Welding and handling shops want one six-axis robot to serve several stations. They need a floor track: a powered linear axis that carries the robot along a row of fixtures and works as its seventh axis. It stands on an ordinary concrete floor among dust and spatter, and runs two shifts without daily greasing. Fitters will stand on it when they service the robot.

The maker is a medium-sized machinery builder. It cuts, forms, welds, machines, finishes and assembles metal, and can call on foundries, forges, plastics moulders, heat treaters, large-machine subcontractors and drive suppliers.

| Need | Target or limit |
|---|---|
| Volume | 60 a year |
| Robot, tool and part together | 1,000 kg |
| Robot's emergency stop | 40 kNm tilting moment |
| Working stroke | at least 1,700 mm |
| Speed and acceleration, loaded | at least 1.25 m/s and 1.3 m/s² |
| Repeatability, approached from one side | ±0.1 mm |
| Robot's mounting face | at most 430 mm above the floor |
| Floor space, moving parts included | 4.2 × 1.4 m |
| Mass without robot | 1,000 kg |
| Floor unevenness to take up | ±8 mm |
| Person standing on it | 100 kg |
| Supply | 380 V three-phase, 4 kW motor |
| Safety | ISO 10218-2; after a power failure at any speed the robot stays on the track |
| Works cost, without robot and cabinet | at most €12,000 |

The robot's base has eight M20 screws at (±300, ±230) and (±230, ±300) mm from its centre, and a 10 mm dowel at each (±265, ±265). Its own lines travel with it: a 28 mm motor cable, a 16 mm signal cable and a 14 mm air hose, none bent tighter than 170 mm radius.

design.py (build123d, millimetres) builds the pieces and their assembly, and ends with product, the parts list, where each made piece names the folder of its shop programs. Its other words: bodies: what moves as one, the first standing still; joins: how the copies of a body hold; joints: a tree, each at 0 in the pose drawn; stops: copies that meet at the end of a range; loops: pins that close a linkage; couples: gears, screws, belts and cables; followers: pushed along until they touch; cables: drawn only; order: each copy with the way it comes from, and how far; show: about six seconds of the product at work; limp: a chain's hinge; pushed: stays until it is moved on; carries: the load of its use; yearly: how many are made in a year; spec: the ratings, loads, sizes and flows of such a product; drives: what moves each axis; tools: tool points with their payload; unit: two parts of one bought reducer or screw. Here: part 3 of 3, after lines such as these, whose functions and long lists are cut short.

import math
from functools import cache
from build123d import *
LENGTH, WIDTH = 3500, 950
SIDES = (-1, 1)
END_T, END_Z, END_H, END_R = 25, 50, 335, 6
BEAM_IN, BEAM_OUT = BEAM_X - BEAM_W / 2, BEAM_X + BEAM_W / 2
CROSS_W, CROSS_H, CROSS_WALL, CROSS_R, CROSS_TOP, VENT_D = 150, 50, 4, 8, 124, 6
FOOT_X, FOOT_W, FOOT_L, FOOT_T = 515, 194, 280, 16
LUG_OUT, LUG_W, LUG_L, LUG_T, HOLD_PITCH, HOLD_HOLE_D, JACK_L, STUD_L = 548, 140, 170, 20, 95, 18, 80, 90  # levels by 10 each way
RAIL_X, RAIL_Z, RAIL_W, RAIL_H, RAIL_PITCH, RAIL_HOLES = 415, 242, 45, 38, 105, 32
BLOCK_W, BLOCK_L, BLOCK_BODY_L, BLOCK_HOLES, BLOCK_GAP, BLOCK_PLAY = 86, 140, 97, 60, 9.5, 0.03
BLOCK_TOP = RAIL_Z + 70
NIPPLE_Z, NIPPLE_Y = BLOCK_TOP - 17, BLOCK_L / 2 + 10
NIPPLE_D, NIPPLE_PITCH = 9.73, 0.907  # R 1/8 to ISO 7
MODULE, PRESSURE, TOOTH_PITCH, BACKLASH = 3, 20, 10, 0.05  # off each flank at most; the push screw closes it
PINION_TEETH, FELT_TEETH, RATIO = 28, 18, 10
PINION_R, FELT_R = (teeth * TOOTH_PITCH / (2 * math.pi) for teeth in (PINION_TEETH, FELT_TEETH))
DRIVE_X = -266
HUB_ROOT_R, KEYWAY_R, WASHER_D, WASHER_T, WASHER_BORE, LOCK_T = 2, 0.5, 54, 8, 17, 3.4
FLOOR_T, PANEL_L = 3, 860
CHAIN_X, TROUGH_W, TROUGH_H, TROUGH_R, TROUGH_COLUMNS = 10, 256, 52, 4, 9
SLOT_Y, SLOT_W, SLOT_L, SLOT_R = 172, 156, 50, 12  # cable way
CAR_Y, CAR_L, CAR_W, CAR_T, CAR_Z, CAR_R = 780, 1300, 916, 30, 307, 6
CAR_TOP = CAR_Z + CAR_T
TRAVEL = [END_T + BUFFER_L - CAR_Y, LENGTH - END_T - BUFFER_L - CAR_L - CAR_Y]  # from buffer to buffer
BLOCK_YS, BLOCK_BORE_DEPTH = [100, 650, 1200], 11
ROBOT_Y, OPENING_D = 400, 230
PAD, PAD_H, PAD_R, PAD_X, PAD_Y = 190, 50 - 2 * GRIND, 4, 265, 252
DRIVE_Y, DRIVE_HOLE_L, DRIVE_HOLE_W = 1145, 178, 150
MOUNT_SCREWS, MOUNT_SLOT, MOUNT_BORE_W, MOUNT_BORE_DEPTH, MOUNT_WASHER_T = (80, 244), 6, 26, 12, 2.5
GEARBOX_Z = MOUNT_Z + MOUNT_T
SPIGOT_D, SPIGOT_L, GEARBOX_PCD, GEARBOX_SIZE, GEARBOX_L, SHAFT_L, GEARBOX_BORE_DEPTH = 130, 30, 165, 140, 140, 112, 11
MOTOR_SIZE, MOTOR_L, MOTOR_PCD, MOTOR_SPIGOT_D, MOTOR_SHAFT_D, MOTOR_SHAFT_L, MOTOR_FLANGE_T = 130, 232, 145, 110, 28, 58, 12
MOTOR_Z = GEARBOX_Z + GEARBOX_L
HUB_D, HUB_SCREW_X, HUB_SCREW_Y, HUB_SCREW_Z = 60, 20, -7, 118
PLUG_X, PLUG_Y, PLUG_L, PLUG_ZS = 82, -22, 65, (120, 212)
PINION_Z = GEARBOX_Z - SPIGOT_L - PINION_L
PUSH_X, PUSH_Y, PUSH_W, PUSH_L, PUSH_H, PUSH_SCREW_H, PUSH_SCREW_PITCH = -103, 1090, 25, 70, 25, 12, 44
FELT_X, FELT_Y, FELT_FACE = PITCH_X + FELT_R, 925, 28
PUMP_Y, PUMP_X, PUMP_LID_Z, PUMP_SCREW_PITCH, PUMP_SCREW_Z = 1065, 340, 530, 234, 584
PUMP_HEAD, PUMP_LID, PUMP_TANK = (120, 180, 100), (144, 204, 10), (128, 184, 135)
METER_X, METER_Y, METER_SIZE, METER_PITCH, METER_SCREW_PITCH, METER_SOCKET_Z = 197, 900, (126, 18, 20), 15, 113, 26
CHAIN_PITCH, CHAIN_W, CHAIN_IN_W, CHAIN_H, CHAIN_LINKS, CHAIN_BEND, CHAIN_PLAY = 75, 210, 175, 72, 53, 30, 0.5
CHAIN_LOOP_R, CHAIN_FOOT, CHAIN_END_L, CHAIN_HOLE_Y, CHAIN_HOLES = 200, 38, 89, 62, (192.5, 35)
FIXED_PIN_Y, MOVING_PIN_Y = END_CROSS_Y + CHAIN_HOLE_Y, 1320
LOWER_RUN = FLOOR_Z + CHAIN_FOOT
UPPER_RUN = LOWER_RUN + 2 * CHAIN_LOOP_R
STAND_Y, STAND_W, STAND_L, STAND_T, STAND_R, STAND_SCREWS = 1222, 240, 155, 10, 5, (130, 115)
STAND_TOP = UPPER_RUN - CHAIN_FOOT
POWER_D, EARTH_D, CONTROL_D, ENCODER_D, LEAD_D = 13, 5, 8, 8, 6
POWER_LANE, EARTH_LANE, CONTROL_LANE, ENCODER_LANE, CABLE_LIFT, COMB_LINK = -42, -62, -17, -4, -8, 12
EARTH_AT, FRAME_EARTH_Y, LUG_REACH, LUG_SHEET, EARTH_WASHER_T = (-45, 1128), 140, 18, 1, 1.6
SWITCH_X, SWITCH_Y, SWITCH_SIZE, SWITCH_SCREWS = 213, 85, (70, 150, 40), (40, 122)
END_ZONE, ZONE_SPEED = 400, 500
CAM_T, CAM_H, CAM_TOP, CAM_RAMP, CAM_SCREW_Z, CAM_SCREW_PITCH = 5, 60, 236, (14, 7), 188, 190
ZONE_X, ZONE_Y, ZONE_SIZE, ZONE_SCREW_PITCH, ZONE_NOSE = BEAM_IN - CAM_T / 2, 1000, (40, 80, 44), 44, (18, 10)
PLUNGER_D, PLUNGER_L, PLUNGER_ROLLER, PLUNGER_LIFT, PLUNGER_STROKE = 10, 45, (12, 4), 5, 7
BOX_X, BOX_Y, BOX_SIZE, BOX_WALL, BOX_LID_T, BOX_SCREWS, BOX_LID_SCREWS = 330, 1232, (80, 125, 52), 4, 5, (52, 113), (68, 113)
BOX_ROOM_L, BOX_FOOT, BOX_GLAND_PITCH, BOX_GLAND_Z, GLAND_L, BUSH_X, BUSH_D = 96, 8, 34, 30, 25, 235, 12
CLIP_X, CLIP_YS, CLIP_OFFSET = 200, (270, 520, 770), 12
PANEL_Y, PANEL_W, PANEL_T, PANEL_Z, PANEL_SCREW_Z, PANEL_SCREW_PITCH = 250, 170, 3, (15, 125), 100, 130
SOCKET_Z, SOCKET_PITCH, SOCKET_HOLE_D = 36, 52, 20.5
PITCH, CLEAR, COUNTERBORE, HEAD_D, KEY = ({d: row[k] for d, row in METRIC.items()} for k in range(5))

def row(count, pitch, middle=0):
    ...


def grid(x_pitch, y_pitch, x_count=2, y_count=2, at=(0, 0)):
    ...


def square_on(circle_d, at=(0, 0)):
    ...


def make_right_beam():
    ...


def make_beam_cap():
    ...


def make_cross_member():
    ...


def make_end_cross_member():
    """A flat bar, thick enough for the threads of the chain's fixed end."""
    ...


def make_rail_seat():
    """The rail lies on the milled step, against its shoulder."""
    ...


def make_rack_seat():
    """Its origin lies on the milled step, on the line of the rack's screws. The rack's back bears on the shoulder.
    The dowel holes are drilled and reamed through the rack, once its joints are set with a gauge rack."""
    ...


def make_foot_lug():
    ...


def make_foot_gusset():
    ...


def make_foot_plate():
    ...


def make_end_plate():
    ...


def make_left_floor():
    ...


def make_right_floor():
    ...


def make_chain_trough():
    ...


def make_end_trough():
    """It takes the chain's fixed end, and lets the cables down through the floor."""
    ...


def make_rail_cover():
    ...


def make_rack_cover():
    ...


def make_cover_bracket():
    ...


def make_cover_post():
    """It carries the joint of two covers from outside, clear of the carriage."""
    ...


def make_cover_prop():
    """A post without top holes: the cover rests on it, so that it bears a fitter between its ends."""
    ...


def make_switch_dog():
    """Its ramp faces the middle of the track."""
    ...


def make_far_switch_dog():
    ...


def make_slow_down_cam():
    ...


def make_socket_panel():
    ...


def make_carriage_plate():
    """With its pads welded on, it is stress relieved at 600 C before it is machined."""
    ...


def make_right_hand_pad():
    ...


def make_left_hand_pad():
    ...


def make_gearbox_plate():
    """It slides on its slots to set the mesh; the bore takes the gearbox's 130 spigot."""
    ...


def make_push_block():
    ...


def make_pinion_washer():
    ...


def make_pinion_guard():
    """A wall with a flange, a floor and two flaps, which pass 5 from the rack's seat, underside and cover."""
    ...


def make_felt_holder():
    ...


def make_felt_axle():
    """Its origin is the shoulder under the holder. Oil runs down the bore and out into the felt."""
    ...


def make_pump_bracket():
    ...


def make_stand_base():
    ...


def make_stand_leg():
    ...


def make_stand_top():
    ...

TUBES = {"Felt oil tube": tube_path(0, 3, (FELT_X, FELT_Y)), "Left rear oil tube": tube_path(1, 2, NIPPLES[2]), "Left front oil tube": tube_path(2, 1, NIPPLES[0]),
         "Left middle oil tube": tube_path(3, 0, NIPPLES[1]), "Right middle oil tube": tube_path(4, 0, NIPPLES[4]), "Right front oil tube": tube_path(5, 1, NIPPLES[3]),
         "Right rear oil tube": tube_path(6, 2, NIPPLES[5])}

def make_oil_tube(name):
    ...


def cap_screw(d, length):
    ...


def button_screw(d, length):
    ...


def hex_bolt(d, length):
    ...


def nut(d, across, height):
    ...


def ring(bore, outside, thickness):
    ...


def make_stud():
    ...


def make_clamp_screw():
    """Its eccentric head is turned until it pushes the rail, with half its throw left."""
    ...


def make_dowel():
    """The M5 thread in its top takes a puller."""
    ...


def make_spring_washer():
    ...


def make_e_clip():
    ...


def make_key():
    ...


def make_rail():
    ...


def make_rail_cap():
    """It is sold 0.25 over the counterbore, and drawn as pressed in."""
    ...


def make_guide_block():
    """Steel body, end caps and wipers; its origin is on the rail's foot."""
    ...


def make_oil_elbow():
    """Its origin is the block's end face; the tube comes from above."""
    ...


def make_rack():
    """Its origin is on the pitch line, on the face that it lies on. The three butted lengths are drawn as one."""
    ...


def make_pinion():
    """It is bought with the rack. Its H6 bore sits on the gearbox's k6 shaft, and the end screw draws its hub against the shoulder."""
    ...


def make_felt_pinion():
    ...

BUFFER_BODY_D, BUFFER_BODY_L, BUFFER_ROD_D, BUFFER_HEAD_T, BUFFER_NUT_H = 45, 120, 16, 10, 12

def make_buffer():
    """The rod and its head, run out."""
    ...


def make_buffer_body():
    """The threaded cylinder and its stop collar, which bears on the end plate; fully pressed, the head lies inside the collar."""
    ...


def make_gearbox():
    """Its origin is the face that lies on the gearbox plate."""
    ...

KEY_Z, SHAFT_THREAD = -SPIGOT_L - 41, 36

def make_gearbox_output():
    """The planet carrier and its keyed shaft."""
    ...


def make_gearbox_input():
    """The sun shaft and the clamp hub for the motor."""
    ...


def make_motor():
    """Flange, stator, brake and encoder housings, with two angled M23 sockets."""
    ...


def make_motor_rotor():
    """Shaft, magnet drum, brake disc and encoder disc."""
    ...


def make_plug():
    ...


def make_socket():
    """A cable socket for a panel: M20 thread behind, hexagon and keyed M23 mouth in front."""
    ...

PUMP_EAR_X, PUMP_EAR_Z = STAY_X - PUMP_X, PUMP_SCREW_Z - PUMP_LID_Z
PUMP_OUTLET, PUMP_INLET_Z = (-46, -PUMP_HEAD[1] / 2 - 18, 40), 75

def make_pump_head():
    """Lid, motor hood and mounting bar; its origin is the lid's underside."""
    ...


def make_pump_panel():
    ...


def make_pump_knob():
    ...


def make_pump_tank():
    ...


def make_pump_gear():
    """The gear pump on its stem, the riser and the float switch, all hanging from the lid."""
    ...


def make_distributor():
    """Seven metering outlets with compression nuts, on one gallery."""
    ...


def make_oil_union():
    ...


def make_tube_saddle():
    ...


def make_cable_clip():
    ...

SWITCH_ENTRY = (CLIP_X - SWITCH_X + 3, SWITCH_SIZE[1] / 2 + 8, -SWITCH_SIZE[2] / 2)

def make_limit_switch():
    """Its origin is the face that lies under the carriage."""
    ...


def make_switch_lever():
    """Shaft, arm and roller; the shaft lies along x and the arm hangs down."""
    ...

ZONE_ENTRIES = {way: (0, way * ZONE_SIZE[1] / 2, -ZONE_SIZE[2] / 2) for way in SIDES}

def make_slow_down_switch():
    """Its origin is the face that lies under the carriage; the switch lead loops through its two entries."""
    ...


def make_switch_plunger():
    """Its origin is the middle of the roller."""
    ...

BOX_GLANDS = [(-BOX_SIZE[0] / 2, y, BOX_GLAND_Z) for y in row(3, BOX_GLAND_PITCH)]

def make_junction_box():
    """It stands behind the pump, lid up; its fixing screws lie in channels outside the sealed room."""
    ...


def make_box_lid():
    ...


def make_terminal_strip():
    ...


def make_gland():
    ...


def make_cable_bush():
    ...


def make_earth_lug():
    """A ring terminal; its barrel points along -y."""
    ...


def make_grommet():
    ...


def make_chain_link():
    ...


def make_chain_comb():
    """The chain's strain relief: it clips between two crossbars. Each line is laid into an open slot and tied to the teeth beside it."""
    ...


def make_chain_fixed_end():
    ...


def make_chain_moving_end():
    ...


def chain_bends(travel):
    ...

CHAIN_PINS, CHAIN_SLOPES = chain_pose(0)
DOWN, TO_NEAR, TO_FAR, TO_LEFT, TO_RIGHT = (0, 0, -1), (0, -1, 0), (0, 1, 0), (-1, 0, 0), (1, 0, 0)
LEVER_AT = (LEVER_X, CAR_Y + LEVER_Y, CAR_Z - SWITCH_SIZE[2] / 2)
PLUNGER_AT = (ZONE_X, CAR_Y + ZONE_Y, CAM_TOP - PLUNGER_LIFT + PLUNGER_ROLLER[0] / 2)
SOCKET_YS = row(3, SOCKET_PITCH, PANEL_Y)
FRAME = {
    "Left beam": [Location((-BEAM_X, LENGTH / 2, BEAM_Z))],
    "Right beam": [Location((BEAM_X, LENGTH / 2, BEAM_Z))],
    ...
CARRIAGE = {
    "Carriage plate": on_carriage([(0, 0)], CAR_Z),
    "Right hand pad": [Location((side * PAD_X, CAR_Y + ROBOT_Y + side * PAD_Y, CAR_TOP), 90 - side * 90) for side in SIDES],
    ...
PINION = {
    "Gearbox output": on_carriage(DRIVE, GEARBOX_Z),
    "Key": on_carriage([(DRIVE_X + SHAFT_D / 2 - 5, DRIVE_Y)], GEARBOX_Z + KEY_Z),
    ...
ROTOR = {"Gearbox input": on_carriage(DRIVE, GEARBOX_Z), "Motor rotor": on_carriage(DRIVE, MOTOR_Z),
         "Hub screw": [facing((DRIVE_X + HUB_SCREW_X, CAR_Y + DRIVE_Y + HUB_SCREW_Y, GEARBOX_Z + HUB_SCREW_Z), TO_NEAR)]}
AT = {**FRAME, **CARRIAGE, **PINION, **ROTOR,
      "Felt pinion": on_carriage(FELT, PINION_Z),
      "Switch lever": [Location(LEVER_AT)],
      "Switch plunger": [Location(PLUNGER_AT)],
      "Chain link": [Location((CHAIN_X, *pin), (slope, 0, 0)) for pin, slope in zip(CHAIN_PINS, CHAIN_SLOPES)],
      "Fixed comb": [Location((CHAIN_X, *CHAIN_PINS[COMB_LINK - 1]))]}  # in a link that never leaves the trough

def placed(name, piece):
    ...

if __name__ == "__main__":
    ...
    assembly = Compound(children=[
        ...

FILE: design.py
        *placed("Right beam", make_right_beam()),  # Right beam
        *placed("Beam cap", make_beam_cap()),  # Beam cap
        *placed("Cross member", make_cross_member()),  # Cross member
        *placed("End cross member", make_end_cross_member()),  # End cross member
        *placed("Rail seat", make_rail_seat()),  # Rail seat
        *placed("Rack seat", make_rack_seat()),  # Rack seat
        *placed("Foot lug", make_foot_lug()),  # Foot lug
        *placed("Foot gusset", make_foot_gusset()),  # Foot gusset
        *placed("Left floor", make_left_floor()),  # Left floor
        *placed("Right floor", make_right_floor()),  # Right floor
        *placed("Chain trough", make_chain_trough()),  # Chain trough
        *placed("End trough", make_end_trough()),  # End trough
        *placed("Foot plate", make_foot_plate()),  # Foot plate
        *placed("Jack screw", hex_bolt(20, JACK_L)),  # Jack screw
        *placed("Jack nut", nut(20, 30, 18)),  # Jack nut
        *placed("Foot washer", ring(17, 30, 3)),  # Foot washer
        *placed("Foot stud", make_stud()),  # Foot stud
        *placed("Foot nut", nut(16, 24, 14.8)),  # Foot nut
        *placed("Rail", make_rail()),  # Rail
        *placed("Rail screw", cap_screw(12, 35)),  # Rail screw
        *placed("Rail cap", make_rail_cap()),  # Rail cap
        *placed("Rail clamp screw", make_clamp_screw()),  # Rail clamp screw
        *placed("Rack", make_rack()),  # Rack
        *placed("Rack screw", cap_screw(8, 35)),  # Rack screw
        *placed("Rack dowel", make_dowel()),  # Rack dowel
        *placed("Rack cover", make_rack_cover()),  # Rack cover
        *placed("Rack cover screw", button_screw(5, 10)),  # Rack cover screw
        *placed("Switch dog", make_switch_dog()),  # Switch dog
        *placed("Far switch dog", make_far_switch_dog()),  # Far switch dog
        *placed("Dog screw", cap_screw(6, 12)),  # Dog screw
        *placed("Slow-down cam", make_slow_down_cam()),  # Slow-down cam
        *placed("Cam screw", cap_screw(6, 12)),  # Cam screw
        *placed("End plate", make_end_plate()),  # End plate
        *placed("End washer", make_spring_washer()),  # End washer
        *placed("End screw", cap_screw(24, 55)),  # End screw
        *placed("Buffer", make_buffer()),  # Buffer
        *placed("Buffer body", make_buffer_body()),  # Buffer body
        *placed("Buffer nut", nut(BUFFER_BODY_D, 55, BUFFER_NUT_H)),  # Buffer nut
        *placed("Cover bracket", make_cover_bracket()),  # Cover bracket
        *placed("Bracket screw", cap_screw(6, 16)),  # Bracket screw
        *placed("Cover post", make_cover_post()),  # Cover post
        *placed("Cover prop", make_cover_prop()),  # Cover prop
        *placed("Post screw", cap_screw(8, 16)),  # Post screw
        *placed("Rail cover", make_rail_cover()),  # Rail cover
        *placed("Cover screw", button_screw(5, 8)),  # Cover screw
        *placed("Chain fixed end", make_chain_fixed_end()),  # Chain fixed end
        *placed("Chain link", make_chain_link()),  # Chain link
        *placed("Chain moving end", make_chain_moving_end()),  # Chain moving end
        *placed("Fixed comb", make_chain_comb()),  # Fixed comb
        *placed("Moving comb", make_chain_comb()),  # Moving comb
        *placed("Fixed end screw", cap_screw(6, 80)),  # Fixed end screw
        *placed("Moving end screw", cap_screw(6, 80)),  # Moving end screw
        *placed("Grommet", make_grommet()),  # Grommet
        *placed("Socket panel", make_socket_panel()),  # Socket panel
        *placed("Panel screw", cap_screw(8, 12)),  # Panel screw
        *placed("Encoder socket", make_socket()),  # Encoder socket
        *placed("Control socket", make_socket()),  # Control socket
        *placed("Power socket", make_socket()),  # Power socket
        *placed("Socket nut", nut(20, 30, 10)),  # Socket nut
        *placed("Frame earth lug", make_earth_lug()),  # Frame earth lug
        *placed("Frame earth washer", ring(6.4, 12, EARTH_WASHER_T)),  # Frame earth washer
        *placed("Frame earth screw", cap_screw(6, 10)),  # Frame earth screw
        *placed("Carriage plate", make_carriage_plate()),  # Carriage plate
        *placed("Right hand pad", make_right_hand_pad()),  # Right hand pad
        *placed("Left hand pad", make_left_hand_pad()),  # Left hand pad
        *placed("Guide block", make_guide_block()),  # Guide block
        *placed("Block screw", cap_screw(10, 30)),  # Block screw
        *placed("Oil elbow", make_oil_elbow()),  # Oil elbow
        *placed("Gearbox plate", make_gearbox_plate()),  # Gearbox plate
        *placed("Plate washer", ring(13, 24, MOUNT_WASHER_T)),  # Plate washer
        *placed("Plate screw", cap_screw(12, 30)),  # Plate screw
        *placed("Gearbox", make_gearbox()),  # Gearbox
        *placed("Gearbox output", make_gearbox_output()),  # Gearbox output
        *placed("Gearbox input", make_gearbox_input()),  # Gearbox input
        *placed("Hub screw", cap_screw(6, 20)),  # Hub screw
        *placed("Gearbox screw", cap_screw(10, 25)),  # Gearbox screw
        *placed("Key", make_key()),  # Key
        *placed("Pinion", make_pinion()),  # Pinion
        *placed("Pinion washer", make_pinion_washer()),  # Pinion washer
        *placed("Pinion guard", make_pinion_guard()),  # Pinion guard
        *placed("Guard screw", button_screw(5, 10)),  # Guard screw
        *placed("Pinion lock washer", ring(17, 25.4, LOCK_T)),  # Pinion lock washer
        *placed("Pinion screw", cap_screw(16, 40)),  # Pinion screw
        *placed("Motor", make_motor()),  # Motor
        *placed("Motor rotor", make_motor_rotor()),  # Motor rotor
        *placed("Motor screw", cap_screw(8, 25)),  # Motor screw
        *placed("Power plug", make_plug()),  # Power plug
        *placed("Encoder plug", make_plug()),  # Encoder plug
        *placed("Push block", make_push_block()),  # Push block
        *placed("Push block screw", cap_screw(8, 40)),  # Push block screw
        *placed("Push screw", hex_bolt(10, 60)),  # Push screw
        *placed("Push nut", nut(10, 16, 8.4)),  # Push nut
        *placed("Felt holder", make_felt_holder()),  # Felt holder
        *placed("Holder screw", cap_screw(6, 20)),  # Holder screw
        *placed("Felt axle", make_felt_axle()),  # Felt axle
        *placed("Axle nut", nut(16, 24, 8)),  # Axle nut
        *placed("Axle clip", make_e_clip()),  # Axle clip
        *placed("Felt pinion", make_felt_pinion()),  # Felt pinion
        *placed("Oil union", make_oil_union()),  # Oil union
        *placed("Pump bracket", make_pump_bracket()),  # Pump bracket
        *placed("Pump bracket screw", cap_screw(8, 20)),  # Pump bracket screw
        *placed("Pump head", make_pump_head()),  # Pump head
        *placed("Pump panel", make_pump_panel()),  # Pump panel
        *placed("Pump tank", make_pump_tank()),  # Pump tank
        *placed("Pump gear", make_pump_gear()),  # Pump gear
        *placed("Pump knob", make_pump_knob()),  # Pump knob
        *placed("Pump screw", cap_screw(6, 20)),  # Pump screw
        *placed("Distributor", make_distributor()),  # Distributor
        *placed("Distributor screw", cap_screw(5, 30)),  # Distributor screw
        *placed("Felt oil tube", make_oil_tube("Felt oil tube")),  # Felt oil tube
        *placed("Left rear oil tube", make_oil_tube("Left rear oil tube")),  # Left rear oil tube
        *placed("Left front oil tube", make_oil_tube("Left front oil tube")),  # Left front oil tube
        *placed("Left middle oil tube", make_oil_tube("Left middle oil tube")),  # Left middle oil tube
        *placed("Right middle oil tube", make_oil_tube("Right middle oil tube")),  # Right middle oil tube
        *placed("Right front oil tube", make_oil_tube("Right front oil tube")),  # Right front oil tube
        *placed("Right rear oil tube", make_oil_tube("Right rear oil tube")),  # Right rear oil tube
        *placed("Tube saddle", make_tube_saddle()),  # Tube saddle
        *placed("Saddle screw", button_screw(5, 10)),  # Saddle screw
        *placed("Stand base", make_stand_base()),  # Stand base
        *placed("Stand leg", make_stand_leg()),  # Stand leg
        *placed("Stand top", make_stand_top()),  # Stand top
        *placed("Stand screw", cap_screw(8, 25)),  # Stand screw
        *placed("Earth lug", make_earth_lug()),  # Earth lug
        *placed("Earth washer", ring(6.4, 12, EARTH_WASHER_T)),  # Earth washer
        *placed("Earth screw", cap_screw(6, 10)),  # Earth screw
        *placed("Limit switch", make_limit_switch()),  # Limit switch
        *placed("Switch lever", make_switch_lever()),  # Switch lever
        *placed("Switch screw", cap_screw(5, 50)),  # Switch screw
        *placed("Slow-down switch", make_slow_down_switch()),  # Slow-down switch
        *placed("Switch plunger", make_switch_plunger()),  # Switch plunger
        *placed("Slow-down screw", cap_screw(5, 55)),  # Slow-down screw
        *placed("Cable clip", make_cable_clip()),  # Cable clip
        *placed("Clip screw", button_screw(5, 10)),  # Clip screw
        *placed("Junction box", make_junction_box()),  # Junction box
        *placed("Box lid", make_box_lid()),  # Box lid
        *placed("Terminal strip", make_terminal_strip()),  # Terminal strip
        *placed("Box screw", cap_screw(4, 16)),  # Box screw
        *placed("Lid screw", cap_screw(4, 16)),  # Lid screw
        *placed("Gland", make_gland()),  # Gland
        *placed("Cable bush", make_cable_bush()),  # Cable bush
    ])

# ---------------------------------------------------------------- the product

STEEL, BRASS = "mild steel S235", "brass C360"
GREEN, OILED, BLACK, ZINC, NICKEL, CHAIN_BLACK = "#98b88e paint", "#8f8a54 steel", "blackened steel", "zinc steel", "chrome", "#2b2a2e plastic"
MOTOR = "AC servo motor 4 kW, 380 V, 3000 rpm, 12.7 Nm, 130 flange, with 24 V 20 Nm brake and multi-turn absolute encoder"
GEARBOX = "planetary gearbox, size 140, 10:1, 3 arcmin, 400 Nm"
CHAIN = "cable chain 56 x 175, pitch 75, R200, with bushed end brackets and strain-relief combs"
OIL_PUMP = "automatic oil pump 24 V 25 W, 2 litres, with timer and level switch"
SWITCH = "two-way roller lever limit switch, two positive-break contacts and a signal contact for each way, 24 V 3 A"
ZONE_SWITCH = "roller plunger limit switch for 2 m/s, two positive-break contacts, 24 V 3 A"
JUNCTION_BOX = "junction box IP65, 80 x 125 x 57, with 12 terminals, 24 V"
EARTH_LUG = "ring terminal M6 for 6 mm2"
BUFFER = "hydraulic shock absorber M45 x 1.5 with stop collar, 75 stroke, 1020 J, for 800 kg at 1.4 m/s"


def made(name, finish=GREEN, material=STEEL):
    return {"folder": name.lower().replace(" ", "_").replace("-", "_"), "material": material, "finish": finish}


def bought(name, material, finish, grams, threads=()):
    return {"bought": name, "material": material, "finish": finish, "grams": grams, **({"threads": threads} if threads else {})}


def thread(male, d, start, end, pitch=None):
    return {"male": male, "d": d, "pitch": pitch or PITCH[d], "from": list(start), "to": list(end)}


BLOCK_THREADS = [*[thread(False, 10, (x, y, BLOCK_TOP - RAIL_Z), (x, y, BLOCK_TOP - RAIL_Z - 17)) for x, y in grid(BLOCK_HOLES, BLOCK_HOLES)],
                 thread(False, NIPPLE_D, (0, -BLOCK_L / 2, NIPPLE_Z - RAIL_Z), (0, 10 - BLOCK_L / 2, NIPPLE_Z - RAIL_Z), NIPPLE_PITCH)]
GEARBOX_THREADS = [*[thread(False, 10, (x, y, 0), (x, y, 20)) for x, y in square_on(GEARBOX_PCD)],
                   *[thread(False, 8, (x, y, GEARBOX_L), (x, y, GEARBOX_L - 18)) for x, y in square_on(MOTOR_PCD)]]
PUMP_THREADS = [thread(False, 6, (PUMP_EAR_X, y, PUMP_EAR_Z), (PUMP_EAR_X + 14, y, PUMP_EAR_Z)) for y in row(2, PUMP_SCREW_PITCH)]
BOX_THREADS = [*[thread(False, 4, (x, y, BOX_SIZE[2]), (x, y, BOX_SIZE[2] - 14)) for x, y in grid(*BOX_LID_SCREWS)],
               *[thread(False, 16, (x, y, z), (x + BOX_WALL, y, z), 1.5) for x, y, z in BOX_GLANDS]]
SWITCH_THREAD = [thread(False, 16, SWITCH_ENTRY, (SWITCH_ENTRY[0], SWITCH_ENTRY[1] - 9, SWITCH_ENTRY[2]), 1.5)]
ZONE_THREADS = [thread(False, 16, (x, y, z), (x, y - way * 9, z), 1.5) for way, (x, y, z) in ZONE_ENTRIES.items()]
SOCKET_THREAD = [thread(True, 20, (0, 0, 0), (0, 0, -18), 1.5)]
PLUG_THREAD = [thread(False, 23, (0, 0, 0), (0, 0, 10.5), 1)]

PIECES = {
    "Left beam": made("Left beam"),
    "Right beam": made("Right beam"),
    "Beam cap": made("Beam cap"),
    "Cross member": made("Cross member"),
    "End cross member": made("End cross member"),
    "Rail seat": made("Rail seat", OILED),
    "Rack seat": made("Rack seat"),
    "Foot lug": {**made("Foot lug"), "threads": [thread(False, 20, (0, 0, 0), (0, 0, LUG_T))]},
    "Foot gusset": made("Foot gusset"),
    "Left floor": made("Left floor"),
    "Right floor": made("Right floor"),
    "Chain trough": made("Chain trough"),
    "End trough": made("End trough"),
    "Foot plate": made("Foot plate", "#5a504c paint"),
    "Jack screw": {"bought": "ISO4017 M20x80", "finish": BLACK},
    "Jack nut": {"bought": "ISO4032 M20", "finish": BLACK},
    "Foot washer": {"bought": "ISO7089 M16", "finish": BLACK},
    "Foot stud": {"bought": "ROD M16x90", "finish": BLACK},
    "Foot nut": {"bought": "ISO4032 M16", "finish": BLACK},
    "Rail": bought("profile rail HGR45, 3400 long, hardened and ground", "bearing steel 100Cr6", "steel", 35400),
    "Rail screw": {"bought": "ISO4762 M12x35", "finish": BLACK},
    "Rail cap": bought("rail hole cap C12", "acetal (POM)", "#2f8f6a plastic", 2),
    "Rail clamp screw": bought("eccentric clamp screw M6 x 10 for linear rails, 1 mm throw", "alloy steel 42CrMo4", BLACK, 4, [thread(True, 6, (0, 0, 0), (0, 0, -10))]),
    "Rack": bought("helical rack, module 3, right-hand 19.53 degrees, 29 x 29, three lengths of 1000, quality 6, hardened and ground", "steel C45", "steel", 16800),
    "Rack screw": {"bought": "ISO4762 M8x35", "finish": BLACK},
    "Rack dowel": bought("pull dowel ISO 8735 8 m6 x 40, hardened and ground", "bearing steel 100Cr6", "steel", 14),
    "Rack cover": made("Rack cover"),
    "Rack cover screw": {"bought": "ISO7380 M5x10", "finish": ZINC},
    "Switch dog": made("Switch dog"),

    "Far switch dog": made("Far switch dog"),
    "Dog screw": {"bought": "ISO4762 M6x12", "finish": BLACK},
    "Slow-down cam": made("Slow-down cam"),
    "Cam screw": {"bought": "ISO4762 M6x12", "finish": BLACK},
    "End plate": made("End plate"),
    "End washer": bought("spring washer DIN 127 B 24", "spring steel", BLACK, 28),
    "End screw": bought("socket cap screw ISO 4762 M24 x 55, class 12.9", "alloy steel 42CrMo4", BLACK, 340, [thread(True, 24, (0, 0, 0), (0, 0, -55))]),
    "Buffer": bought(BUFFER, "alloy steel 42CrMo4", "steel", 170),
    "Buffer body": bought(BUFFER, STEEL, BLACK, 1600, [thread(True, BUFFER_BODY_D, (0, 0, 0), (0, 0, -BUFFER_BODY_L), 1.5)]),
    "Buffer nut": bought("lock nut M45 x 1.5", "steel C45", ZINC, 95, [thread(False, BUFFER_BODY_D, (0, 0, 0), (0, 0, BUFFER_NUT_H), 1.5)]),
    "Cover bracket": made("Cover bracket"),
    "Bracket screw": {"bought": "ISO4762 M6x16", "finish": BLACK},
    "Cover post": made("Cover post"),
    "Cover prop": made("Cover prop"),
    "Post screw": {"bought": "ISO4762 M8x16", "finish": BLACK},
    "Rail cover": made("Rail cover"),
    "Cover screw": {"bought": "ISO7380 M5x8", "finish": ZINC},
    "Chain fixed end": bought(CHAIN, "PA6-GF30", CHAIN_BLACK, 300),
    "Chain link": bought(CHAIN, "PA6-GF30", CHAIN_BLACK, 270),
    "Chain moving end": bought(CHAIN, "PA6-GF30", CHAIN_BLACK, 300),
    "Fixed comb": bought(CHAIN, "PA6-GF30", CHAIN_BLACK, 50),
    "Moving comb": bought(CHAIN, "PA6-GF30", CHAIN_BLACK, 50),
    "Fixed end screw": {"bought": "ISO4762 M6x80", "finish": ZINC},
    "Moving end screw": {"bought": "ISO4762 M6x80", "finish": ZINC},
    "Grommet": bought("edge grommet for 3 mm sheet", "rubber EPDM", "black rubber", 10),
    "Socket panel": made("Socket panel"),
    "Panel screw": {"bought": "ISO4762 M8x12", "finish": BLACK},
    "Encoder socket": bought("keyed panel socket M23, 17 poles, 60 V", "zinc", NICKEL, 110, SOCKET_THREAD),
    "Control socket": bought("keyed panel socket M23, 12 poles, 60 V 7 A", "zinc", NICKEL, 110, SOCKET_THREAD),
    "Power socket": bought("keyed panel socket M23, 8 poles, 630 V 30 A", "zinc", NICKEL, 120, SOCKET_THREAD),
    "Socket nut": {"bought": "ISO4035 M20x1.5", "finish": ZINC},
    "Frame earth lug": bought(EARTH_LUG, "copper", ZINC, 3),
    "Frame earth washer": {"bought": "ISO7089 M6", "finish": ZINC},
    "Frame earth screw": {"bought": "ISO4762 M6x10", "finish": ZINC},
    "Carriage plate": made("Carriage plate"),
    "Right hand pad": made("Right hand pad", OILED),
    "Left hand pad": made("Left hand pad", OILED),
    "Guide block": bought("ball guide block HGH45CA, preloaded, with wipers", "bearing steel 100Cr6", "#3a3d40 steel", 2730, BLOCK_THREADS),
    "Block screw": {"bought": "ISO4762 M10x30", "finish": BLACK},
    "Oil elbow": bought("compression elbow R 1/8 for 4 mm tube", BRASS, NICKEL, 18, [thread(True, NIPPLE_D, (0, 0, 0), (0, 7, 0), NIPPLE_PITCH)]),
    "Gearbox plate": made("Gearbox plate", BLACK),
    "Plate washer": {"bought": "ISO7089 M12", "finish": BLACK},
    "Plate screw": {"bought": "ISO4762 M12x30", "finish": BLACK},
    "Gearbox": bought(GEARBOX, "ductile iron", "#b9bdc2 paint", 12500, GEARBOX_THREADS),
    "Gearbox output": bought(GEARBOX, "alloy steel 42CrMo4", "steel", 3800, [thread(False, 16, (0, 0, -SHAFT_L), (0, 0, SHAFT_THREAD - SHAFT_L))]),
    "Gearbox input": bought(GEARBOX, "case-hardening steel 16MnCr5", "steel", 900, [thread(False, 6, (HUB_SCREW_X, 1, HUB_SCREW_Z), (HUB_SCREW_X, 20, HUB_SCREW_Z))]),
    "Hub screw": {"bought": "ISO4762 M6x20", "finish": BLACK},
    "Gearbox screw": {"bought": "ISO4762 M10x25", "finish": BLACK},
    "Key": bought("parallel key DIN 6885 A 12 x 8 x 70", "steel C45", "steel", 50),
    "Pinion": bought("helical pinion, module 3, 28 teeth, left-hand 19.53 degrees, quality 6, case-hardened and ground, bore 40 H6 with keyway",
                     "case-hardening steel 16MnCr5", "steel", 1750),
    "Pinion washer": made("Pinion washer", BLACK, "steel C45"),
    "Pinion guard": made("Pinion guard"),
    "Guard screw": {"bought": "ISO7380 M5x10", "finish": ZINC},
    "Pinion lock washer": bought("wedge-lock washer pair M16", "alloy steel 42CrMo4", ZINC, 7),
    "Pinion screw": {"bought": "ISO4762 M16x40", "finish": BLACK},
    "Motor": bought(MOTOR, "aluminium 6063-T6", "#26282b paint", 14200, [thread(True, 23, (PLUG_X, PLUG_Y, z), (PLUG_X, PLUG_Y - 10, z), 1) for z in PLUG_ZS]),
    "Motor rotor": bought(MOTOR, "steel C45", "steel", 5000),
    "Motor screw": {"bought": "ISO4762 M8x25", "finish": BLACK},
    "Power plug": bought("keyed plug M23, 8 poles, 630 V 30 A", "zinc", NICKEL, 130, PLUG_THREAD),
    "Encoder plug": bought("keyed plug M23, 17 poles, 60 V", "zinc", NICKEL, 120, PLUG_THREAD),
    "Push block": {**made("Push block", BLACK), "threads": [thread(False, 10, (-PUSH_W / 2, 0, PUSH_SCREW_H), (PUSH_W / 2, 0, PUSH_SCREW_H))]},
    "Push block screw": {"bought": "ISO4762 M8x40", "finish": BLACK},
    "Push screw": {"bought": "ISO4017 M10x60", "finish": ZINC},
    "Push nut": {"bought": "ISO4032 M10", "finish": ZINC},
    "Felt holder": made("Felt holder"),
    "Holder screw": {"bought": "ISO4762 M6x20", "finish": BLACK},
    "Felt axle": made("Felt axle", BLACK, "free-cutting steel 11SMnPb30"),
    "Axle nut": {"bought": "ISO4035 M16", "finish": ZINC},
    "Axle clip": {"bought": "DIN6799 12", "finish": BLACK},
    "Felt pinion": bought("felt oiling pinion, module 3, 18 teeth, left-hand helical, bored 15", "felt", "#d8cfb8 felt", 30),
    "Oil union": bought("compression union M10 x 1 for 4 mm tube", BRASS, NICKEL, 15, [thread(True, 10, (0, 0, 0), (0, 0, -7), 1)]),
    "Pump bracket": made("Pump bracket"),
    "Pump bracket screw": {"bought": "ISO4762 M8x20", "finish": BLACK},
    "Pump head": bought(OIL_PUMP, "ABS", "#f59a1e plastic", 1900, PUMP_THREADS),
    "Pump panel": bought(OIL_PUMP, "PC", "#4a4048 plastic", 25),
    "Pump tank": bought(OIL_PUMP, "PC", "clear", 350),
    "Pump gear": bought(OIL_PUMP, BRASS, "#8a8068 steel", 600),
    "Pump knob": bought(OIL_PUMP, "PA6", "#2a2422 plastic", 8),
    "Pump screw": {"bought": "ISO4762 M6x20", "finish": BLACK},
    "Distributor": bought("metering oil distributor, 7 outlets for 4 mm tube", BRASS, NICKEL, 380),
    "Distributor screw": {"bought": "ISO4762 M5x30", "finish": BLACK},
    "Felt oil tube": made("Felt oil tube", "copper", "copper"),
    "Left rear oil tube": made("Left rear oil tube", "copper", "copper"),
    "Left front oil tube": made("Left front oil tube", "copper", "copper"),
    "Left middle oil tube": made("Left middle oil tube", "copper", "copper"),
    "Right middle oil tube": made("Right middle oil tube", "copper", "copper"),
    "Right front oil tube": made("Right front oil tube", "copper", "copper"),
    "Right rear oil tube": made("Right rear oil tube", "copper", "copper"),
    "Tube saddle": bought("steel saddle clip for three 4 mm tubes", "steel DC01", ZINC, 4),
    "Saddle screw": {"bought": "ISO7380 M5x10", "finish": ZINC},
    "Stand base": made("Stand base"),
    "Stand leg": made("Stand leg"),
    "Stand top": made("Stand top"),
    "Stand screw": {"bought": "ISO4762 M8x25", "finish": BLACK},
    "Earth lug": bought(EARTH_LUG, "copper", ZINC, 3),
    "Earth washer": {"bought": "ISO7089 M6", "finish": ZINC},
    "Earth screw": {"bought": "ISO4762 M6x10", "finish": ZINC},
    "Limit switch": bought(SWITCH, "zinc", "#8d9498 paint", 650, SWITCH_THREAD),
    "Switch lever": bought(SWITCH, "stainless steel 304", "#55595c steel", 40),
    "Switch screw": {"bought": "ISO4762 M5x50", "finish": BLACK},
    "Slow-down switch": bought(ZONE_SWITCH, "aluminium A380", "#8d9498 paint", 260, ZONE_THREADS),
    "Switch plunger": bought(ZONE_SWITCH, "stainless steel 420", "steel", 30),
    "Slow-down screw": {"bought": "ISO4762 M5x55", "finish": BLACK},
    "Cable clip": bought("steel cable clip 6 mm", "steel DC01", ZINC, 3),
    "Clip screw": {"bought": "ISO7380 M5x10", "finish": ZINC},
    "Junction box": bought(JUNCTION_BOX, "aluminium A380", "#aeb2b0 paint", 380, BOX_THREADS),
    "Box lid": bought(JUNCTION_BOX, "aluminium A380", "#aeb2b0 paint", 150),
    "Terminal strip": bought(JUNCTION_BOX, "PA6 V0", "#8c9090 plastic", 90),
    "Box screw": {"bought": "ISO4762 M4x16", "finish": BLACK},
    "Lid screw": {"bought": "ISO4762 M4x16", "finish": ZINC},
    "Gland": {"bought": "GLAND M16", "finish": "black plastic"},
    "Cable bush": bought("rubber cable bush for a 12 mm hole", "rubber EPDM", "black rubber", 4),
}


def copies(*names):
    return [f"{name}-{k + 1}" for name in names for k in range(len(AT[name]))]


def place_of(copy):
    name, _, number = copy.rpartition("-")
    return AT[name][int(number) - 1].position


def nearest(copy, *names):
    return min(copies(*names), key=lambda other: (place_of(other) - place_of(copy)).length)


def each_to_nearest(names, others, how):
    return [[copy, nearest(copy, *others), how] for copy in copies(*names)]


BEAMS, CROSSES = ("Left beam", "Right beam"), ("Cross member", "End cross member")
FLOORS, PADS = ("Left floor", "Right floor", "Chain trough", "End trough"), ("Right hand pad", "Left hand pad")
PUMP_PARTS = ("Pump head", "Pump panel", "Pump tank", "Pump gear", "Pump knob")
LINKS = copies("Chain link")
TUBE_ENDS = ["Oil union-1", "Oil elbow-3", "Oil elbow-1", "Oil elbow-2", "Oil elbow-5", "Oil elbow-4", "Oil elbow-6"]

JOINS = [
    # MAG fillet welds; the floor is stitched to the cross members, and along both edges, so that it bears a fitter
    *each_to_nearest(("Beam cap", "Rail seat", "Rack seat", "Foot lug", "Foot gusset", *FLOORS[:2]), BEAMS, "weld"),
    *each_to_nearest(FLOORS[:2], FLOORS[2:], "weld"),
    *each_to_nearest(("Foot gusset",), ("Foot lug",), "weld"),
    *[[cross, beam_copy, "weld"] for cross in copies(*CROSSES) for beam_copy in copies(*BEAMS)],
    *[[panel, cross, "weld"] for panel in copies(*FLOORS) for cross in copies(*CROSSES) if abs(place_of(panel).Y - place_of(cross).Y) < PANEL_L / 2],
    *each_to_nearest(PADS, ("Carriage plate",), "weld"),
    *[[leg, plate, "weld"] for leg in copies("Stand leg") for plate in copies("Stand base", "Stand top")],
    *each_to_nearest(("Rail cap",), ("Rail",), "press"),
    *each_to_nearest(("Rack dowel",), ("Rack seat",), "press"),
    # each tube is held by an olive that the fitting's nut swages onto it; nut and olive are not drawn apart
    *[[tube, fitting, "crimp"] for tube, end in zip(copies(*TUBES), TUBE_ENDS) for fitting in ("Distributor-1", end)],
    ["Gearbox input-1", "Motor rotor-1", "clamp"],
    # the foot studs, the buffer nuts and every screw on the carriage are set with threadlocker, which is not listed
]


def put(*names, way=(0, 0, 1), travel=100):
    return {"put": [c for name in names for c in ([name] if name[0] == "@" or name[-1].isdigit() else copies(name))], "from": list(way), "travel": travel}


def one_by_one(*names, **how):
    return [put(copy, **how) for copy in copies(*names)]


def from_each_side(name, axis, way=1, travel=100):
    """Two steps: the copies on each side of the track's middle come from outside (way 1) or from inside (way -1)."""
    middle = Vector(0, LENGTH / 2, 0)
    return [put(*[c for c in copies(name) if (place_of(c) - middle).dot(Vector(axis)) * side > 0], way=Vector(axis) * side * way, travel=travel) for side in SIDES]


def screws_in(name, travel=100):
    """One step for each way in which these screws or nuts point."""
    ways = {}
    for copy, place in zip(copies(name), AT[name]):
        ways.setdefault(tuple(round(v) for v in Plane(place).z_dir), []).append(copy)
    return [put(*group, way=way, travel=travel) for way, group in ways.items()]


ORDER = [
    # the welded frame
    put("Left beam"), put(*CROSSES, travel=200), put("Right beam", way=TO_RIGHT), *from_each_side("Beam cap", TO_FAR),
    put("Foot lug", way=DOWN, travel=30), put("Foot gusset", travel=200), *one_by_one("Rail seat"), *one_by_one(*FLOORS, travel=200), *one_by_one("Rack seat"),
    # feet
    *from_each_side("Foot plate", TO_RIGHT, travel=200),
    {"group": "jacks", "steps": [put("Jack screw"), put("Jack nut", way=DOWN)]}, put("@jacks"), put("Foot stud"), put("Foot washer"), put("Foot nut"),
    # guides and rack; the rack is clamped back against its shoulder, its joints are set with a gauge rack, and only then is it reamed for the dowels
    put("Rail clamp screw"), put("Rail"), put("Rail screw"), put("Rail cap"),
    put("Rack"), put("Rack screw"), put("Rack dowel"), put("Rack cover"), put("Rack cover screw"),
    put("Switch dog", "Far switch dog", "Slow-down cam"), *screws_in("Dog screw", 40), *screws_in("Cam screw", 40),
    *[step for k in (3, 2, 1) for step in (put(f"Guide block-{k}", f"Guide block-{k + 3}", way=TO_NEAR, travel=CAR_Y + BLOCK_YS[k - 1] + BLOCK_L),
                                           put(f"Oil elbow-{k}", f"Oil elbow-{k + 3}", way=TO_NEAR, travel=30))],
    # sockets and the chain's fixed end
    {"group": "panel", "steps": [put("Socket panel"), put("Encoder socket", "Control socket", "Power socket", way=TO_RIGHT), *screws_in("Socket nut")]},
    put("@panel", way=TO_RIGHT), *screws_in("Panel screw"), put("Grommet"), put("Chain fixed end"), put("Fixed end screw"),
    *one_by_one("Frame earth lug", "Frame earth washer", "Frame earth screw", way=TO_RIGHT),
    # the carriage is built aside, then lowered beside the rack and pushed left until its shoulder bears on the left blocks
    {"group": "carriage", "steps": [
        put("Carriage plate"), put(*PADS),
        {"group": "oiler", "steps": [put("Felt holder"), put("Felt axle", way=DOWN), put("Axle nut"), put("Oil union")]}, put("@oiler", travel=150), put("Holder screw"),
        put("Felt pinion", way=DOWN), put("Axle clip", way=TO_LEFT, travel=30), put("Pinion guard", way=DOWN, travel=150), *screws_in("Guard screw"),
        put("Limit switch", "Switch lever", way=DOWN), *screws_in("Switch screw"), put("Slow-down switch", "Switch plunger", way=DOWN), *screws_in("Slow-down screw"),
        put("Cable clip", way=DOWN), *screws_in("Clip screw"),
        put("Cable bush"), put("Junction box", "Terminal strip"), put("Box screw"), *screws_in("Gland", 40), put("Box lid"), put("Lid screw")]},
    {"put": ["@carriage"], "path": [[0, 0, 0.2], [7, 0, 0], [0, 0, 200]]}, put("Block screw"),
    # end stops
    *from_each_side("End plate", TO_FAR), *screws_in("End washer"), *screws_in("End screw"),
    *[put(f"Buffer-{k + 1}", f"Buffer body-{k + 1}", way=Plane(place).z_dir, travel=130) for k, place in enumerate(AT["Buffer"])], *screws_in("Buffer nut"),
    # the drive
    {"group": "drive", "steps": [
        put("Gearbox", "Gearbox output", "Gearbox input"), put("Gearbox plate", way=DOWN, travel=150), *screws_in("Gearbox screw"),
        put("Key", way=TO_RIGHT, travel=30), put("Pinion", way=DOWN), put("Pinion washer", way=DOWN), put("Pinion lock washer", way=DOWN), *screws_in("Pinion screw")]},
    {"put": ["@drive"], "path": [[10, 0, 0], [0, 0, 200]]}, put("Plate washer"), put("Plate screw"),
    {"group": "adjuster", "steps": [put("Push screw"), put("Push nut", way=TO_LEFT), put("Push block", way=TO_LEFT)]}, put("@adjuster"), put("Push block screw"),
    put("Motor", "Motor rotor"), put("Motor screw"), *screws_in("Hub screw", 80), put("Power plug", "Encoder plug", way=TO_NEAR, travel=40),
    # oil
    put("Distributor"), put("Distributor screw"), put(*TUBES), put("Tube saddle"), put("Saddle screw"),
    # the chain: its side plates are sprung open and snapped over the pins
    {"group": "stand", "steps": [put("Stand base"), put("Stand leg"), put("Stand top")]}, put("@stand"), put("Stand screw", travel=40),
    put("Earth lug"), put("Earth washer"), put("Earth screw"), put("Chain moving end", "Moving comb"), put("Moving end screw"),
    {"put": LINKS[0::2], "in_place": "opened"}, {"put": LINKS[1::2], "in_place": "opened"}, {"put": ["Fixed comb-1"], "in_place": "opened"},
    # covers, and the pump over them
    put("Cover bracket"), *screws_in("Bracket screw", 40), *from_each_side("Cover post", TO_RIGHT), *from_each_side("Cover prop", TO_RIGHT), *screws_in("Post screw"),
    put("Rail cover", travel=200), put("Cover screw"),
    put("Pump bracket"), put("Pump bracket screw"), put(*PUMP_PARTS, way=TO_RIGHT), *screws_in("Pump screw", 40),
]


def carried(x, y, z, way):
    return ["carriage", [x, CAR_Y + y, z], list(way)]


def through_chain(lane):
    """A cable's way from the stand through every link, and down through the floor."""
    x, lift = CHAIN_X + lane, CABLE_LIFT
    way = [carried(x, MOVING_PIN_Y - CHAIN_END_L - 20, UPPER_RUN - lift, TO_FAR)]
    for k, place in reversed(list(enumerate(AT["Chain link"]))[2:]):
        way.append([f"link {k + 1}", list((place * Location((lane, CHAIN_PITCH / 2, lift))).position), list(-Plane(place).y_dir)])
    return way + [["frame", [x, SLOT_Y + 54, LOWER_RUN + 10], TO_NEAR], ["frame", [x, SLOT_Y - 16, CROSS_TOP - 18], DOWN]]


def to_socket(lane, y):
    return [["frame", [CHAIN_X + lane + 75, SLOT_Y - 12 - lane, SOCKET_Z], (0.9, 0.4, 0)], ["frame", [BEAM_IN - 20, y, SOCKET_Z], TO_RIGHT], ["frame", [BEAM_OUT + PANEL_T - 45, y, SOCKET_Z], TO_RIGHT]]


def from_motor(lane, z):
    x, y = DRIVE_X + PLUG_X, DRIVE_Y + PLUG_Y - PLUG_L
    reach = (CHAIN_X + lane - x) / 2
    return [carried(x, y, MOTOR_Z + z, TO_NEAR), carried(x + reach, y - reach, MOTOR_Z + z - 15, TO_RIGHT), carried(x + 2 * reach, y + 10, (MOTOR_Z + z + UPPER_RUN) / 2, (0, 1, -0.4))]


def from_box(gland):
    """From the terminals out through one of the box's glands."""
    x, y, z = BOX_GLANDS[gland]
    return [carried(BOX_X + reach, BOX_Y + y, CAR_TOP + z, TO_LEFT) for reach in (-12, x - GLAND_L)]


def from_zone_switch(way):
    """From the slow-down switch's terminals out through one of its glands."""
    x, y, z = Vector(ZONE_X, ZONE_Y, CAR_Z) + ZONE_ENTRIES[way]
    return [carried(x, y + way * reach, z, TO_NEAR) for reach in (-9, GLAND_L)]


SWITCH_LEAD = Vector(SWITCH_X, SWITCH_Y, CAR_Z) + SWITCH_ENTRY
EARTH_END = (EARTH_AT[0], EARTH_AT[1] - LUG_REACH, CAR_TOP + 3.6)

# Supplies come from the control cabinet, which is not part of the track, to the three sockets on the right beam.
#   380 V three-phase from the servo drive, behind a 16 A breaker, 9 A rated and 27 A peak: motor, by the power cable (4 x 2.5 mm2, screened).
#   24 V 1 A from the drive's brake output, fused at 2 A: holding brake, by a screened pair in the power cable.
#   24 V 2 A from the PLC's supply, fused at 4 A, by the control cable (12 x 0.5 mm2) and the junction box: oil pump on a PLC output, and its
#     level switch on a PLC input; by the switch lead (9 x 0.25 mm2), both contacts of the slow-down switch on the drive's safe-speed inputs,
#     both break contacts of the limit switch in the two channels of the stop circuit, and its two signal contacts on the drive's overtravel inputs.
#   The stop buttons at the cabinet, the limit switch, and more than 500 mm/s on a slow-down cam drop the safety relay, which stays out until it is
#     reset: the drive brakes at peak torque, then loses torque, and the brake closes. With full load (1590 kg with the rotor) and 450 N of drag:
#       from 1400 mm/s at a cam, 30 ms late: 42 + 187 = 229 of the 400 mm; on the 20 Nm brake alone, 80 ms late, it meets the buffers with 136 J;
#       from 500 mm/s at a dog, 30 ms late: 15 + 24 = 39 of the 46 mm;
#       from 1400 mm/s, not braked at all, 1560 J, which two buffers take: 1020 J each.
#     The software limits lie 80 before the buffers. To leave a dog, a spring-return key at the cabinet bridges the limit switch's break contacts;
#     the signal contact that is closed bars the way outward, and the cam still limits the speed.
#   Earth: 6 mm2 from a screw in the carriage plate to one on the right beam, both on bare spots, so that no current passes the
#     guide blocks; the cabinet's earth wire goes to the one on the beam, and the power cable's fourth core earths the motor.
#   The robot is fed from its own controller, by its own lines in the chain's three free lanes.
CABLES = [
    {"d": POWER_D, "finish": "black rubber", "through": [*from_motor(POWER_LANE, PLUG_ZS[0]), *through_chain(POWER_LANE), *to_socket(POWER_LANE, SOCKET_YS[2])]},
    {"d": ENCODER_D, "finish": "black rubber", "through": [*from_motor(ENCODER_LANE, PLUG_ZS[1]), *through_chain(ENCODER_LANE), *to_socket(ENCODER_LANE, SOCKET_YS[0])]},
    {"d": CONTROL_D, "finish": "black rubber", "through": [
        *from_box(0), carried(CHAIN_X + 150, STAND_Y - 90, CAR_TOP + 45, (-1, -0.7, 0)), carried(CHAIN_X + 60, STAND_Y - 125, CAR_TOP + 30, (-1, -0.3, 0)),
        carried(CHAIN_X + CONTROL_LANE + 4, STAND_Y - 160, STAND_TOP - 70, (0, 0, 1)), carried(CHAIN_X + CONTROL_LANE, STAND_Y - 80, UPPER_RUN + 4, TO_FAR),
        *through_chain(CONTROL_LANE), *to_socket(CONTROL_LANE, SOCKET_YS[1])]},
    {"d": EARTH_D, "finish": "#3d4a22 rubber", "through": [
        carried(*EARTH_END, TO_NEAR), carried(CHAIN_X + EARTH_LANE, EARTH_END[1] - 30, CAR_TOP + 50, (0, 0, 1)), carried(CHAIN_X + EARTH_LANE, EARTH_END[1] - 20, STAND_TOP - 20, (0, 0.2, 1)),
        carried(CHAIN_X + EARTH_LANE, STAND_Y - 60, UPPER_RUN - CABLE_LIFT, TO_FAR), *through_chain(EARTH_LANE),
        ["frame", [CHAIN_X + EARTH_LANE + 70, FRAME_EARTH_Y - 10, SOCKET_Z], TO_RIGHT], ["frame", [BEAM_OUT - 32, FRAME_EARTH_Y, SOCKET_Z], TO_RIGHT],
        ["frame", [BEAM_OUT + 3.6, FRAME_EARTH_Y, PANEL_SCREW_Z - LUG_REACH], (0, 0, 1)]]},
    {"d": LEAD_D, "finish": "black rubber", "through": [
        *from_box(1), carried(BUSH_X, BOX_Y, CAR_TOP, DOWN), carried(BUSH_X, BOX_Y, CAR_Z, DOWN), carried(BUSH_X + 25, BOX_Y - 30, CAR_Z - 32, (0.8, -1, 0)),
        *from_zone_switch(1)[::-1]]},
    {"d": LEAD_D, "finish": "black rubber", "through": [
        *from_zone_switch(-1), *[carried(CLIP_X, y, CAR_Z - 3.7, TO_NEAR) for y in CLIP_YS[::-1]], carried(*(SWITCH_LEAD + (0, GLAND_L, 0)), TO_NEAR), carried(*(SWITCH_LEAD - (0, 9, 0)), TO_NEAR)]},
    {"d": LEAD_D, "finish": "black rubber", "through": [
        *from_box(2), carried(BUSH_X - 5, BOX_Y + 40, CAR_TOP + 70, (0, 0, 1)),
        carried(PUMP_X - 20, PUMP_Y + 175, PUMP_LID_Z, (0.3, -0.2, 1)), carried(PUMP_X, PUMP_Y + PUMP_HEAD[1] / 2 + 18, PUMP_LID_Z + PUMP_INLET_Z, TO_NEAR)]},
    {"d": 6, "finish": "clear", "through": [
        carried(PUMP_X + PUMP_OUTLET[0] + 12, PUMP_Y + PUMP_OUTLET[1], PUMP_LID_Z + PUMP_OUTLET[2], TO_NEAR), carried(PUMP_X - 55, PUMP_Y - 145, PUMP_LID_Z, (-0.3, 0, -1)),
        carried(METER_X + 3 * METER_PITCH + 8, METER_Y + 62, CAR_TOP + 45, DOWN), carried(METER_X + 3 * METER_PITCH, METER_Y + METER_SIZE[1] / 2 + 14, CAR_TOP + METER_SIZE[2] / 2, TO_NEAR)]},
]


def speed_at(travel, start, end):
    """As fast as the motor, the ramps and the two end zones allow."""
    free = max(min(travel - TRAVEL[0], TRAVEL[1] - travel) - END_ZONE - CAM_RAMP[0], 0)
    return min(SPEED, math.sqrt(2 * ACCELERATION * min(abs(travel - start), abs(end - travel))), math.sqrt((0.95 * ZONE_SPEED) ** 2 + 2 * ACCELERATION * free))


def show(stations, step=10):
    rest, moves = chain_bends(0), []
    for start, end in zip(stations, stations[1:]):
        way = step if end > start else -step
        for travel in range(start + way, end + way, way):
            chain = {f"chain {n + 1}": round(bend - rest[n], 4) for n, bend in enumerate(chain_bends(travel))}
            seconds = 2 * step / (speed_at(travel - way, start, end) + speed_at(travel, start, end))
            moves.append({"move": {"travel": travel, **chain}, "seconds": round(seconds, 4), "steady": True})
    return moves


MOTOR_TORQUE, MOTOR_PEAK, MOTOR_RPM, EFFICIENCY, PAYLOAD, ACCELERATION = 12.7, 37, 3000, 0.95, 1000, 1500
THRUST_PER_NM = RATIO * EFFICIENCY / PINION_R * 1000
SPEED = MOTOR_RPM / 60 / RATIO * PINION_TEETH * TOOTH_PITCH
DRIVE_AT = [DRIVE_X, CAR_Y + DRIVE_Y]

product = {
    "name": "Seventh-axis floor track for an industrial robot",
    "yearly": 60,
    "pieces": PIECES,
    "bodies": {"frame": copies(*FRAME), "carriage": copies(*CARRIAGE), "pinion": copies(*PINION), "rotor": copies(*ROTOR),
               "felt pinion": copies("Felt pinion"), "switch lever": copies("Switch lever"), "switch plunger": copies("Switch plunger"),
               **{f"link {k + 1}": [link] + copies("Fixed comb") * (k + 1 == COMB_LINK) for k, link in enumerate(LINKS)}},
    "joins": JOINS,
    "joints": [
        {"name": "travel", "type": "slide", "on": "frame", "moves": "carriage", "at": [RAIL_X, CAR_Y + BLOCK_YS[1], RAIL_Z + RAIL_H / 2], "axis": [0, 1, 0], "range": TRAVEL},
        {"name": "pinion", "type": "hinge", "on": "carriage", "moves": "pinion", "at": [*DRIVE_AT, GEARBOX_Z], "axis": [0, 0, 1]},
        {"name": "rotor", "type": "hinge", "on": "carriage", "moves": "rotor", "at": [*DRIVE_AT, MOTOR_Z], "axis": [0, 0, 1]},
        {"name": "felt pinion", "type": "hinge", "on": "carriage", "moves": "felt pinion", "at": [FELT_X, CAR_Y + FELT_Y, PINION_Z + FELT_FACE / 2], "axis": [0, 0, 1]},
        # the lever swings 75 degrees either way and trails at both dogs; the spring in the switch that centres it is not given
        {"name": "switch lever", "type": "hinge", "on": "carriage", "moves": "switch lever", "at": list(LEVER_AT), "axis": [1, 0, 0], "range": [-75, 75]},
        {"name": "switch plunger", "type": "slide", "on": "carriage", "moves": "switch plunger", "at": list(PLUNGER_AT), "axis": [0, 0, 1], "range": [0, PLUNGER_STROKE]},
        *[{"name": f"chain {k + 1}", "type": "hinge", "on": f"link {k + 2}" if k + 1 < CHAIN_LINKS else "carriage", "moves": f"link {k + 1}", "at": [CHAIN_X, *CHAIN_PINS[k + 1]], "axis": [-1, 0, 0],
           "range": [-CHAIN_PLAY - bend, CHAIN_BEND - CHAIN_PLAY - bend + 0.01], "limp": True} for k, bend in reversed(list(enumerate(chain_bends(0))))],
    ],
    "loops": [{"between": ["link 1", "frame"], "at": [CHAIN_X, *CHAIN_PINS[0]], "axis": [1, 0, 0]}],
    "stops": [{"joint": "travel", "at": TRAVEL[0], "between": ["Carriage plate-1", "Buffer-1"]}, {"joint": "travel", "at": TRAVEL[1], "between": ["Carriage plate-1", "Buffer-3"]}],
    "couples": [
        {"follows": "pinion", "drive": "travel", "ratio": 360 / (PINION_TEETH * TOOTH_PITCH), "between": ["Pinion-1", "Rack-1"]},
        {"follows": "rotor", "drive": "pinion", "ratio": RATIO, "between": ["Gearbox input-1", "Gearbox output-1"], "unit": True},
        {"follows": "felt pinion", "drive": "travel", "ratio": 360 / (FELT_TEETH * TOOTH_PITCH), "between": ["Felt pinion-1", "Rack-1"]},
    ],
    "followers": [{"joint": "switch lever", "between": ["Switch lever-1", "Switch dog-1", "Far switch dog-1"], "pushed": True},
                  {"joint": "switch plunger", "between": ["Switch plunger-1", *copies("Slow-down cam")], "toward": -1}],
    "drives": [{"joint": "travel", "by": ["Motor-1", "Motor rotor-1"], "rated": round(MOTOR_TORQUE * THRUST_PER_NM), "peak": round(MOTOR_PEAK * THRUST_PER_NM), "speed": SPEED, "brake": True}],
    "tools": [{"on": "Carriage plate-1", "at": [0, CAR_Y + ROBOT_Y, CAR_TOP + PAD_H], "payload_kg": PAYLOAD}],
    "carries": [{"on": copies(*PADS), "newtons": round(9.81 * PAYLOAD)}],
    "cables": CABLES,
    "order": ORDER,
    "show": show([0, -540, 1180, 0]),
    "spec": {"grams": 1000000, "size": [LENGTH + 2 * (BUFFER_BODY_L - END_T), 2 * FOOT_X + FOOT_W, None], "volts": 380, "watts": 4000,
             "loads": [{"joint": "travel", "newtons": round(MOTOR_PEAK * THRUST_PER_NM)}]},
}
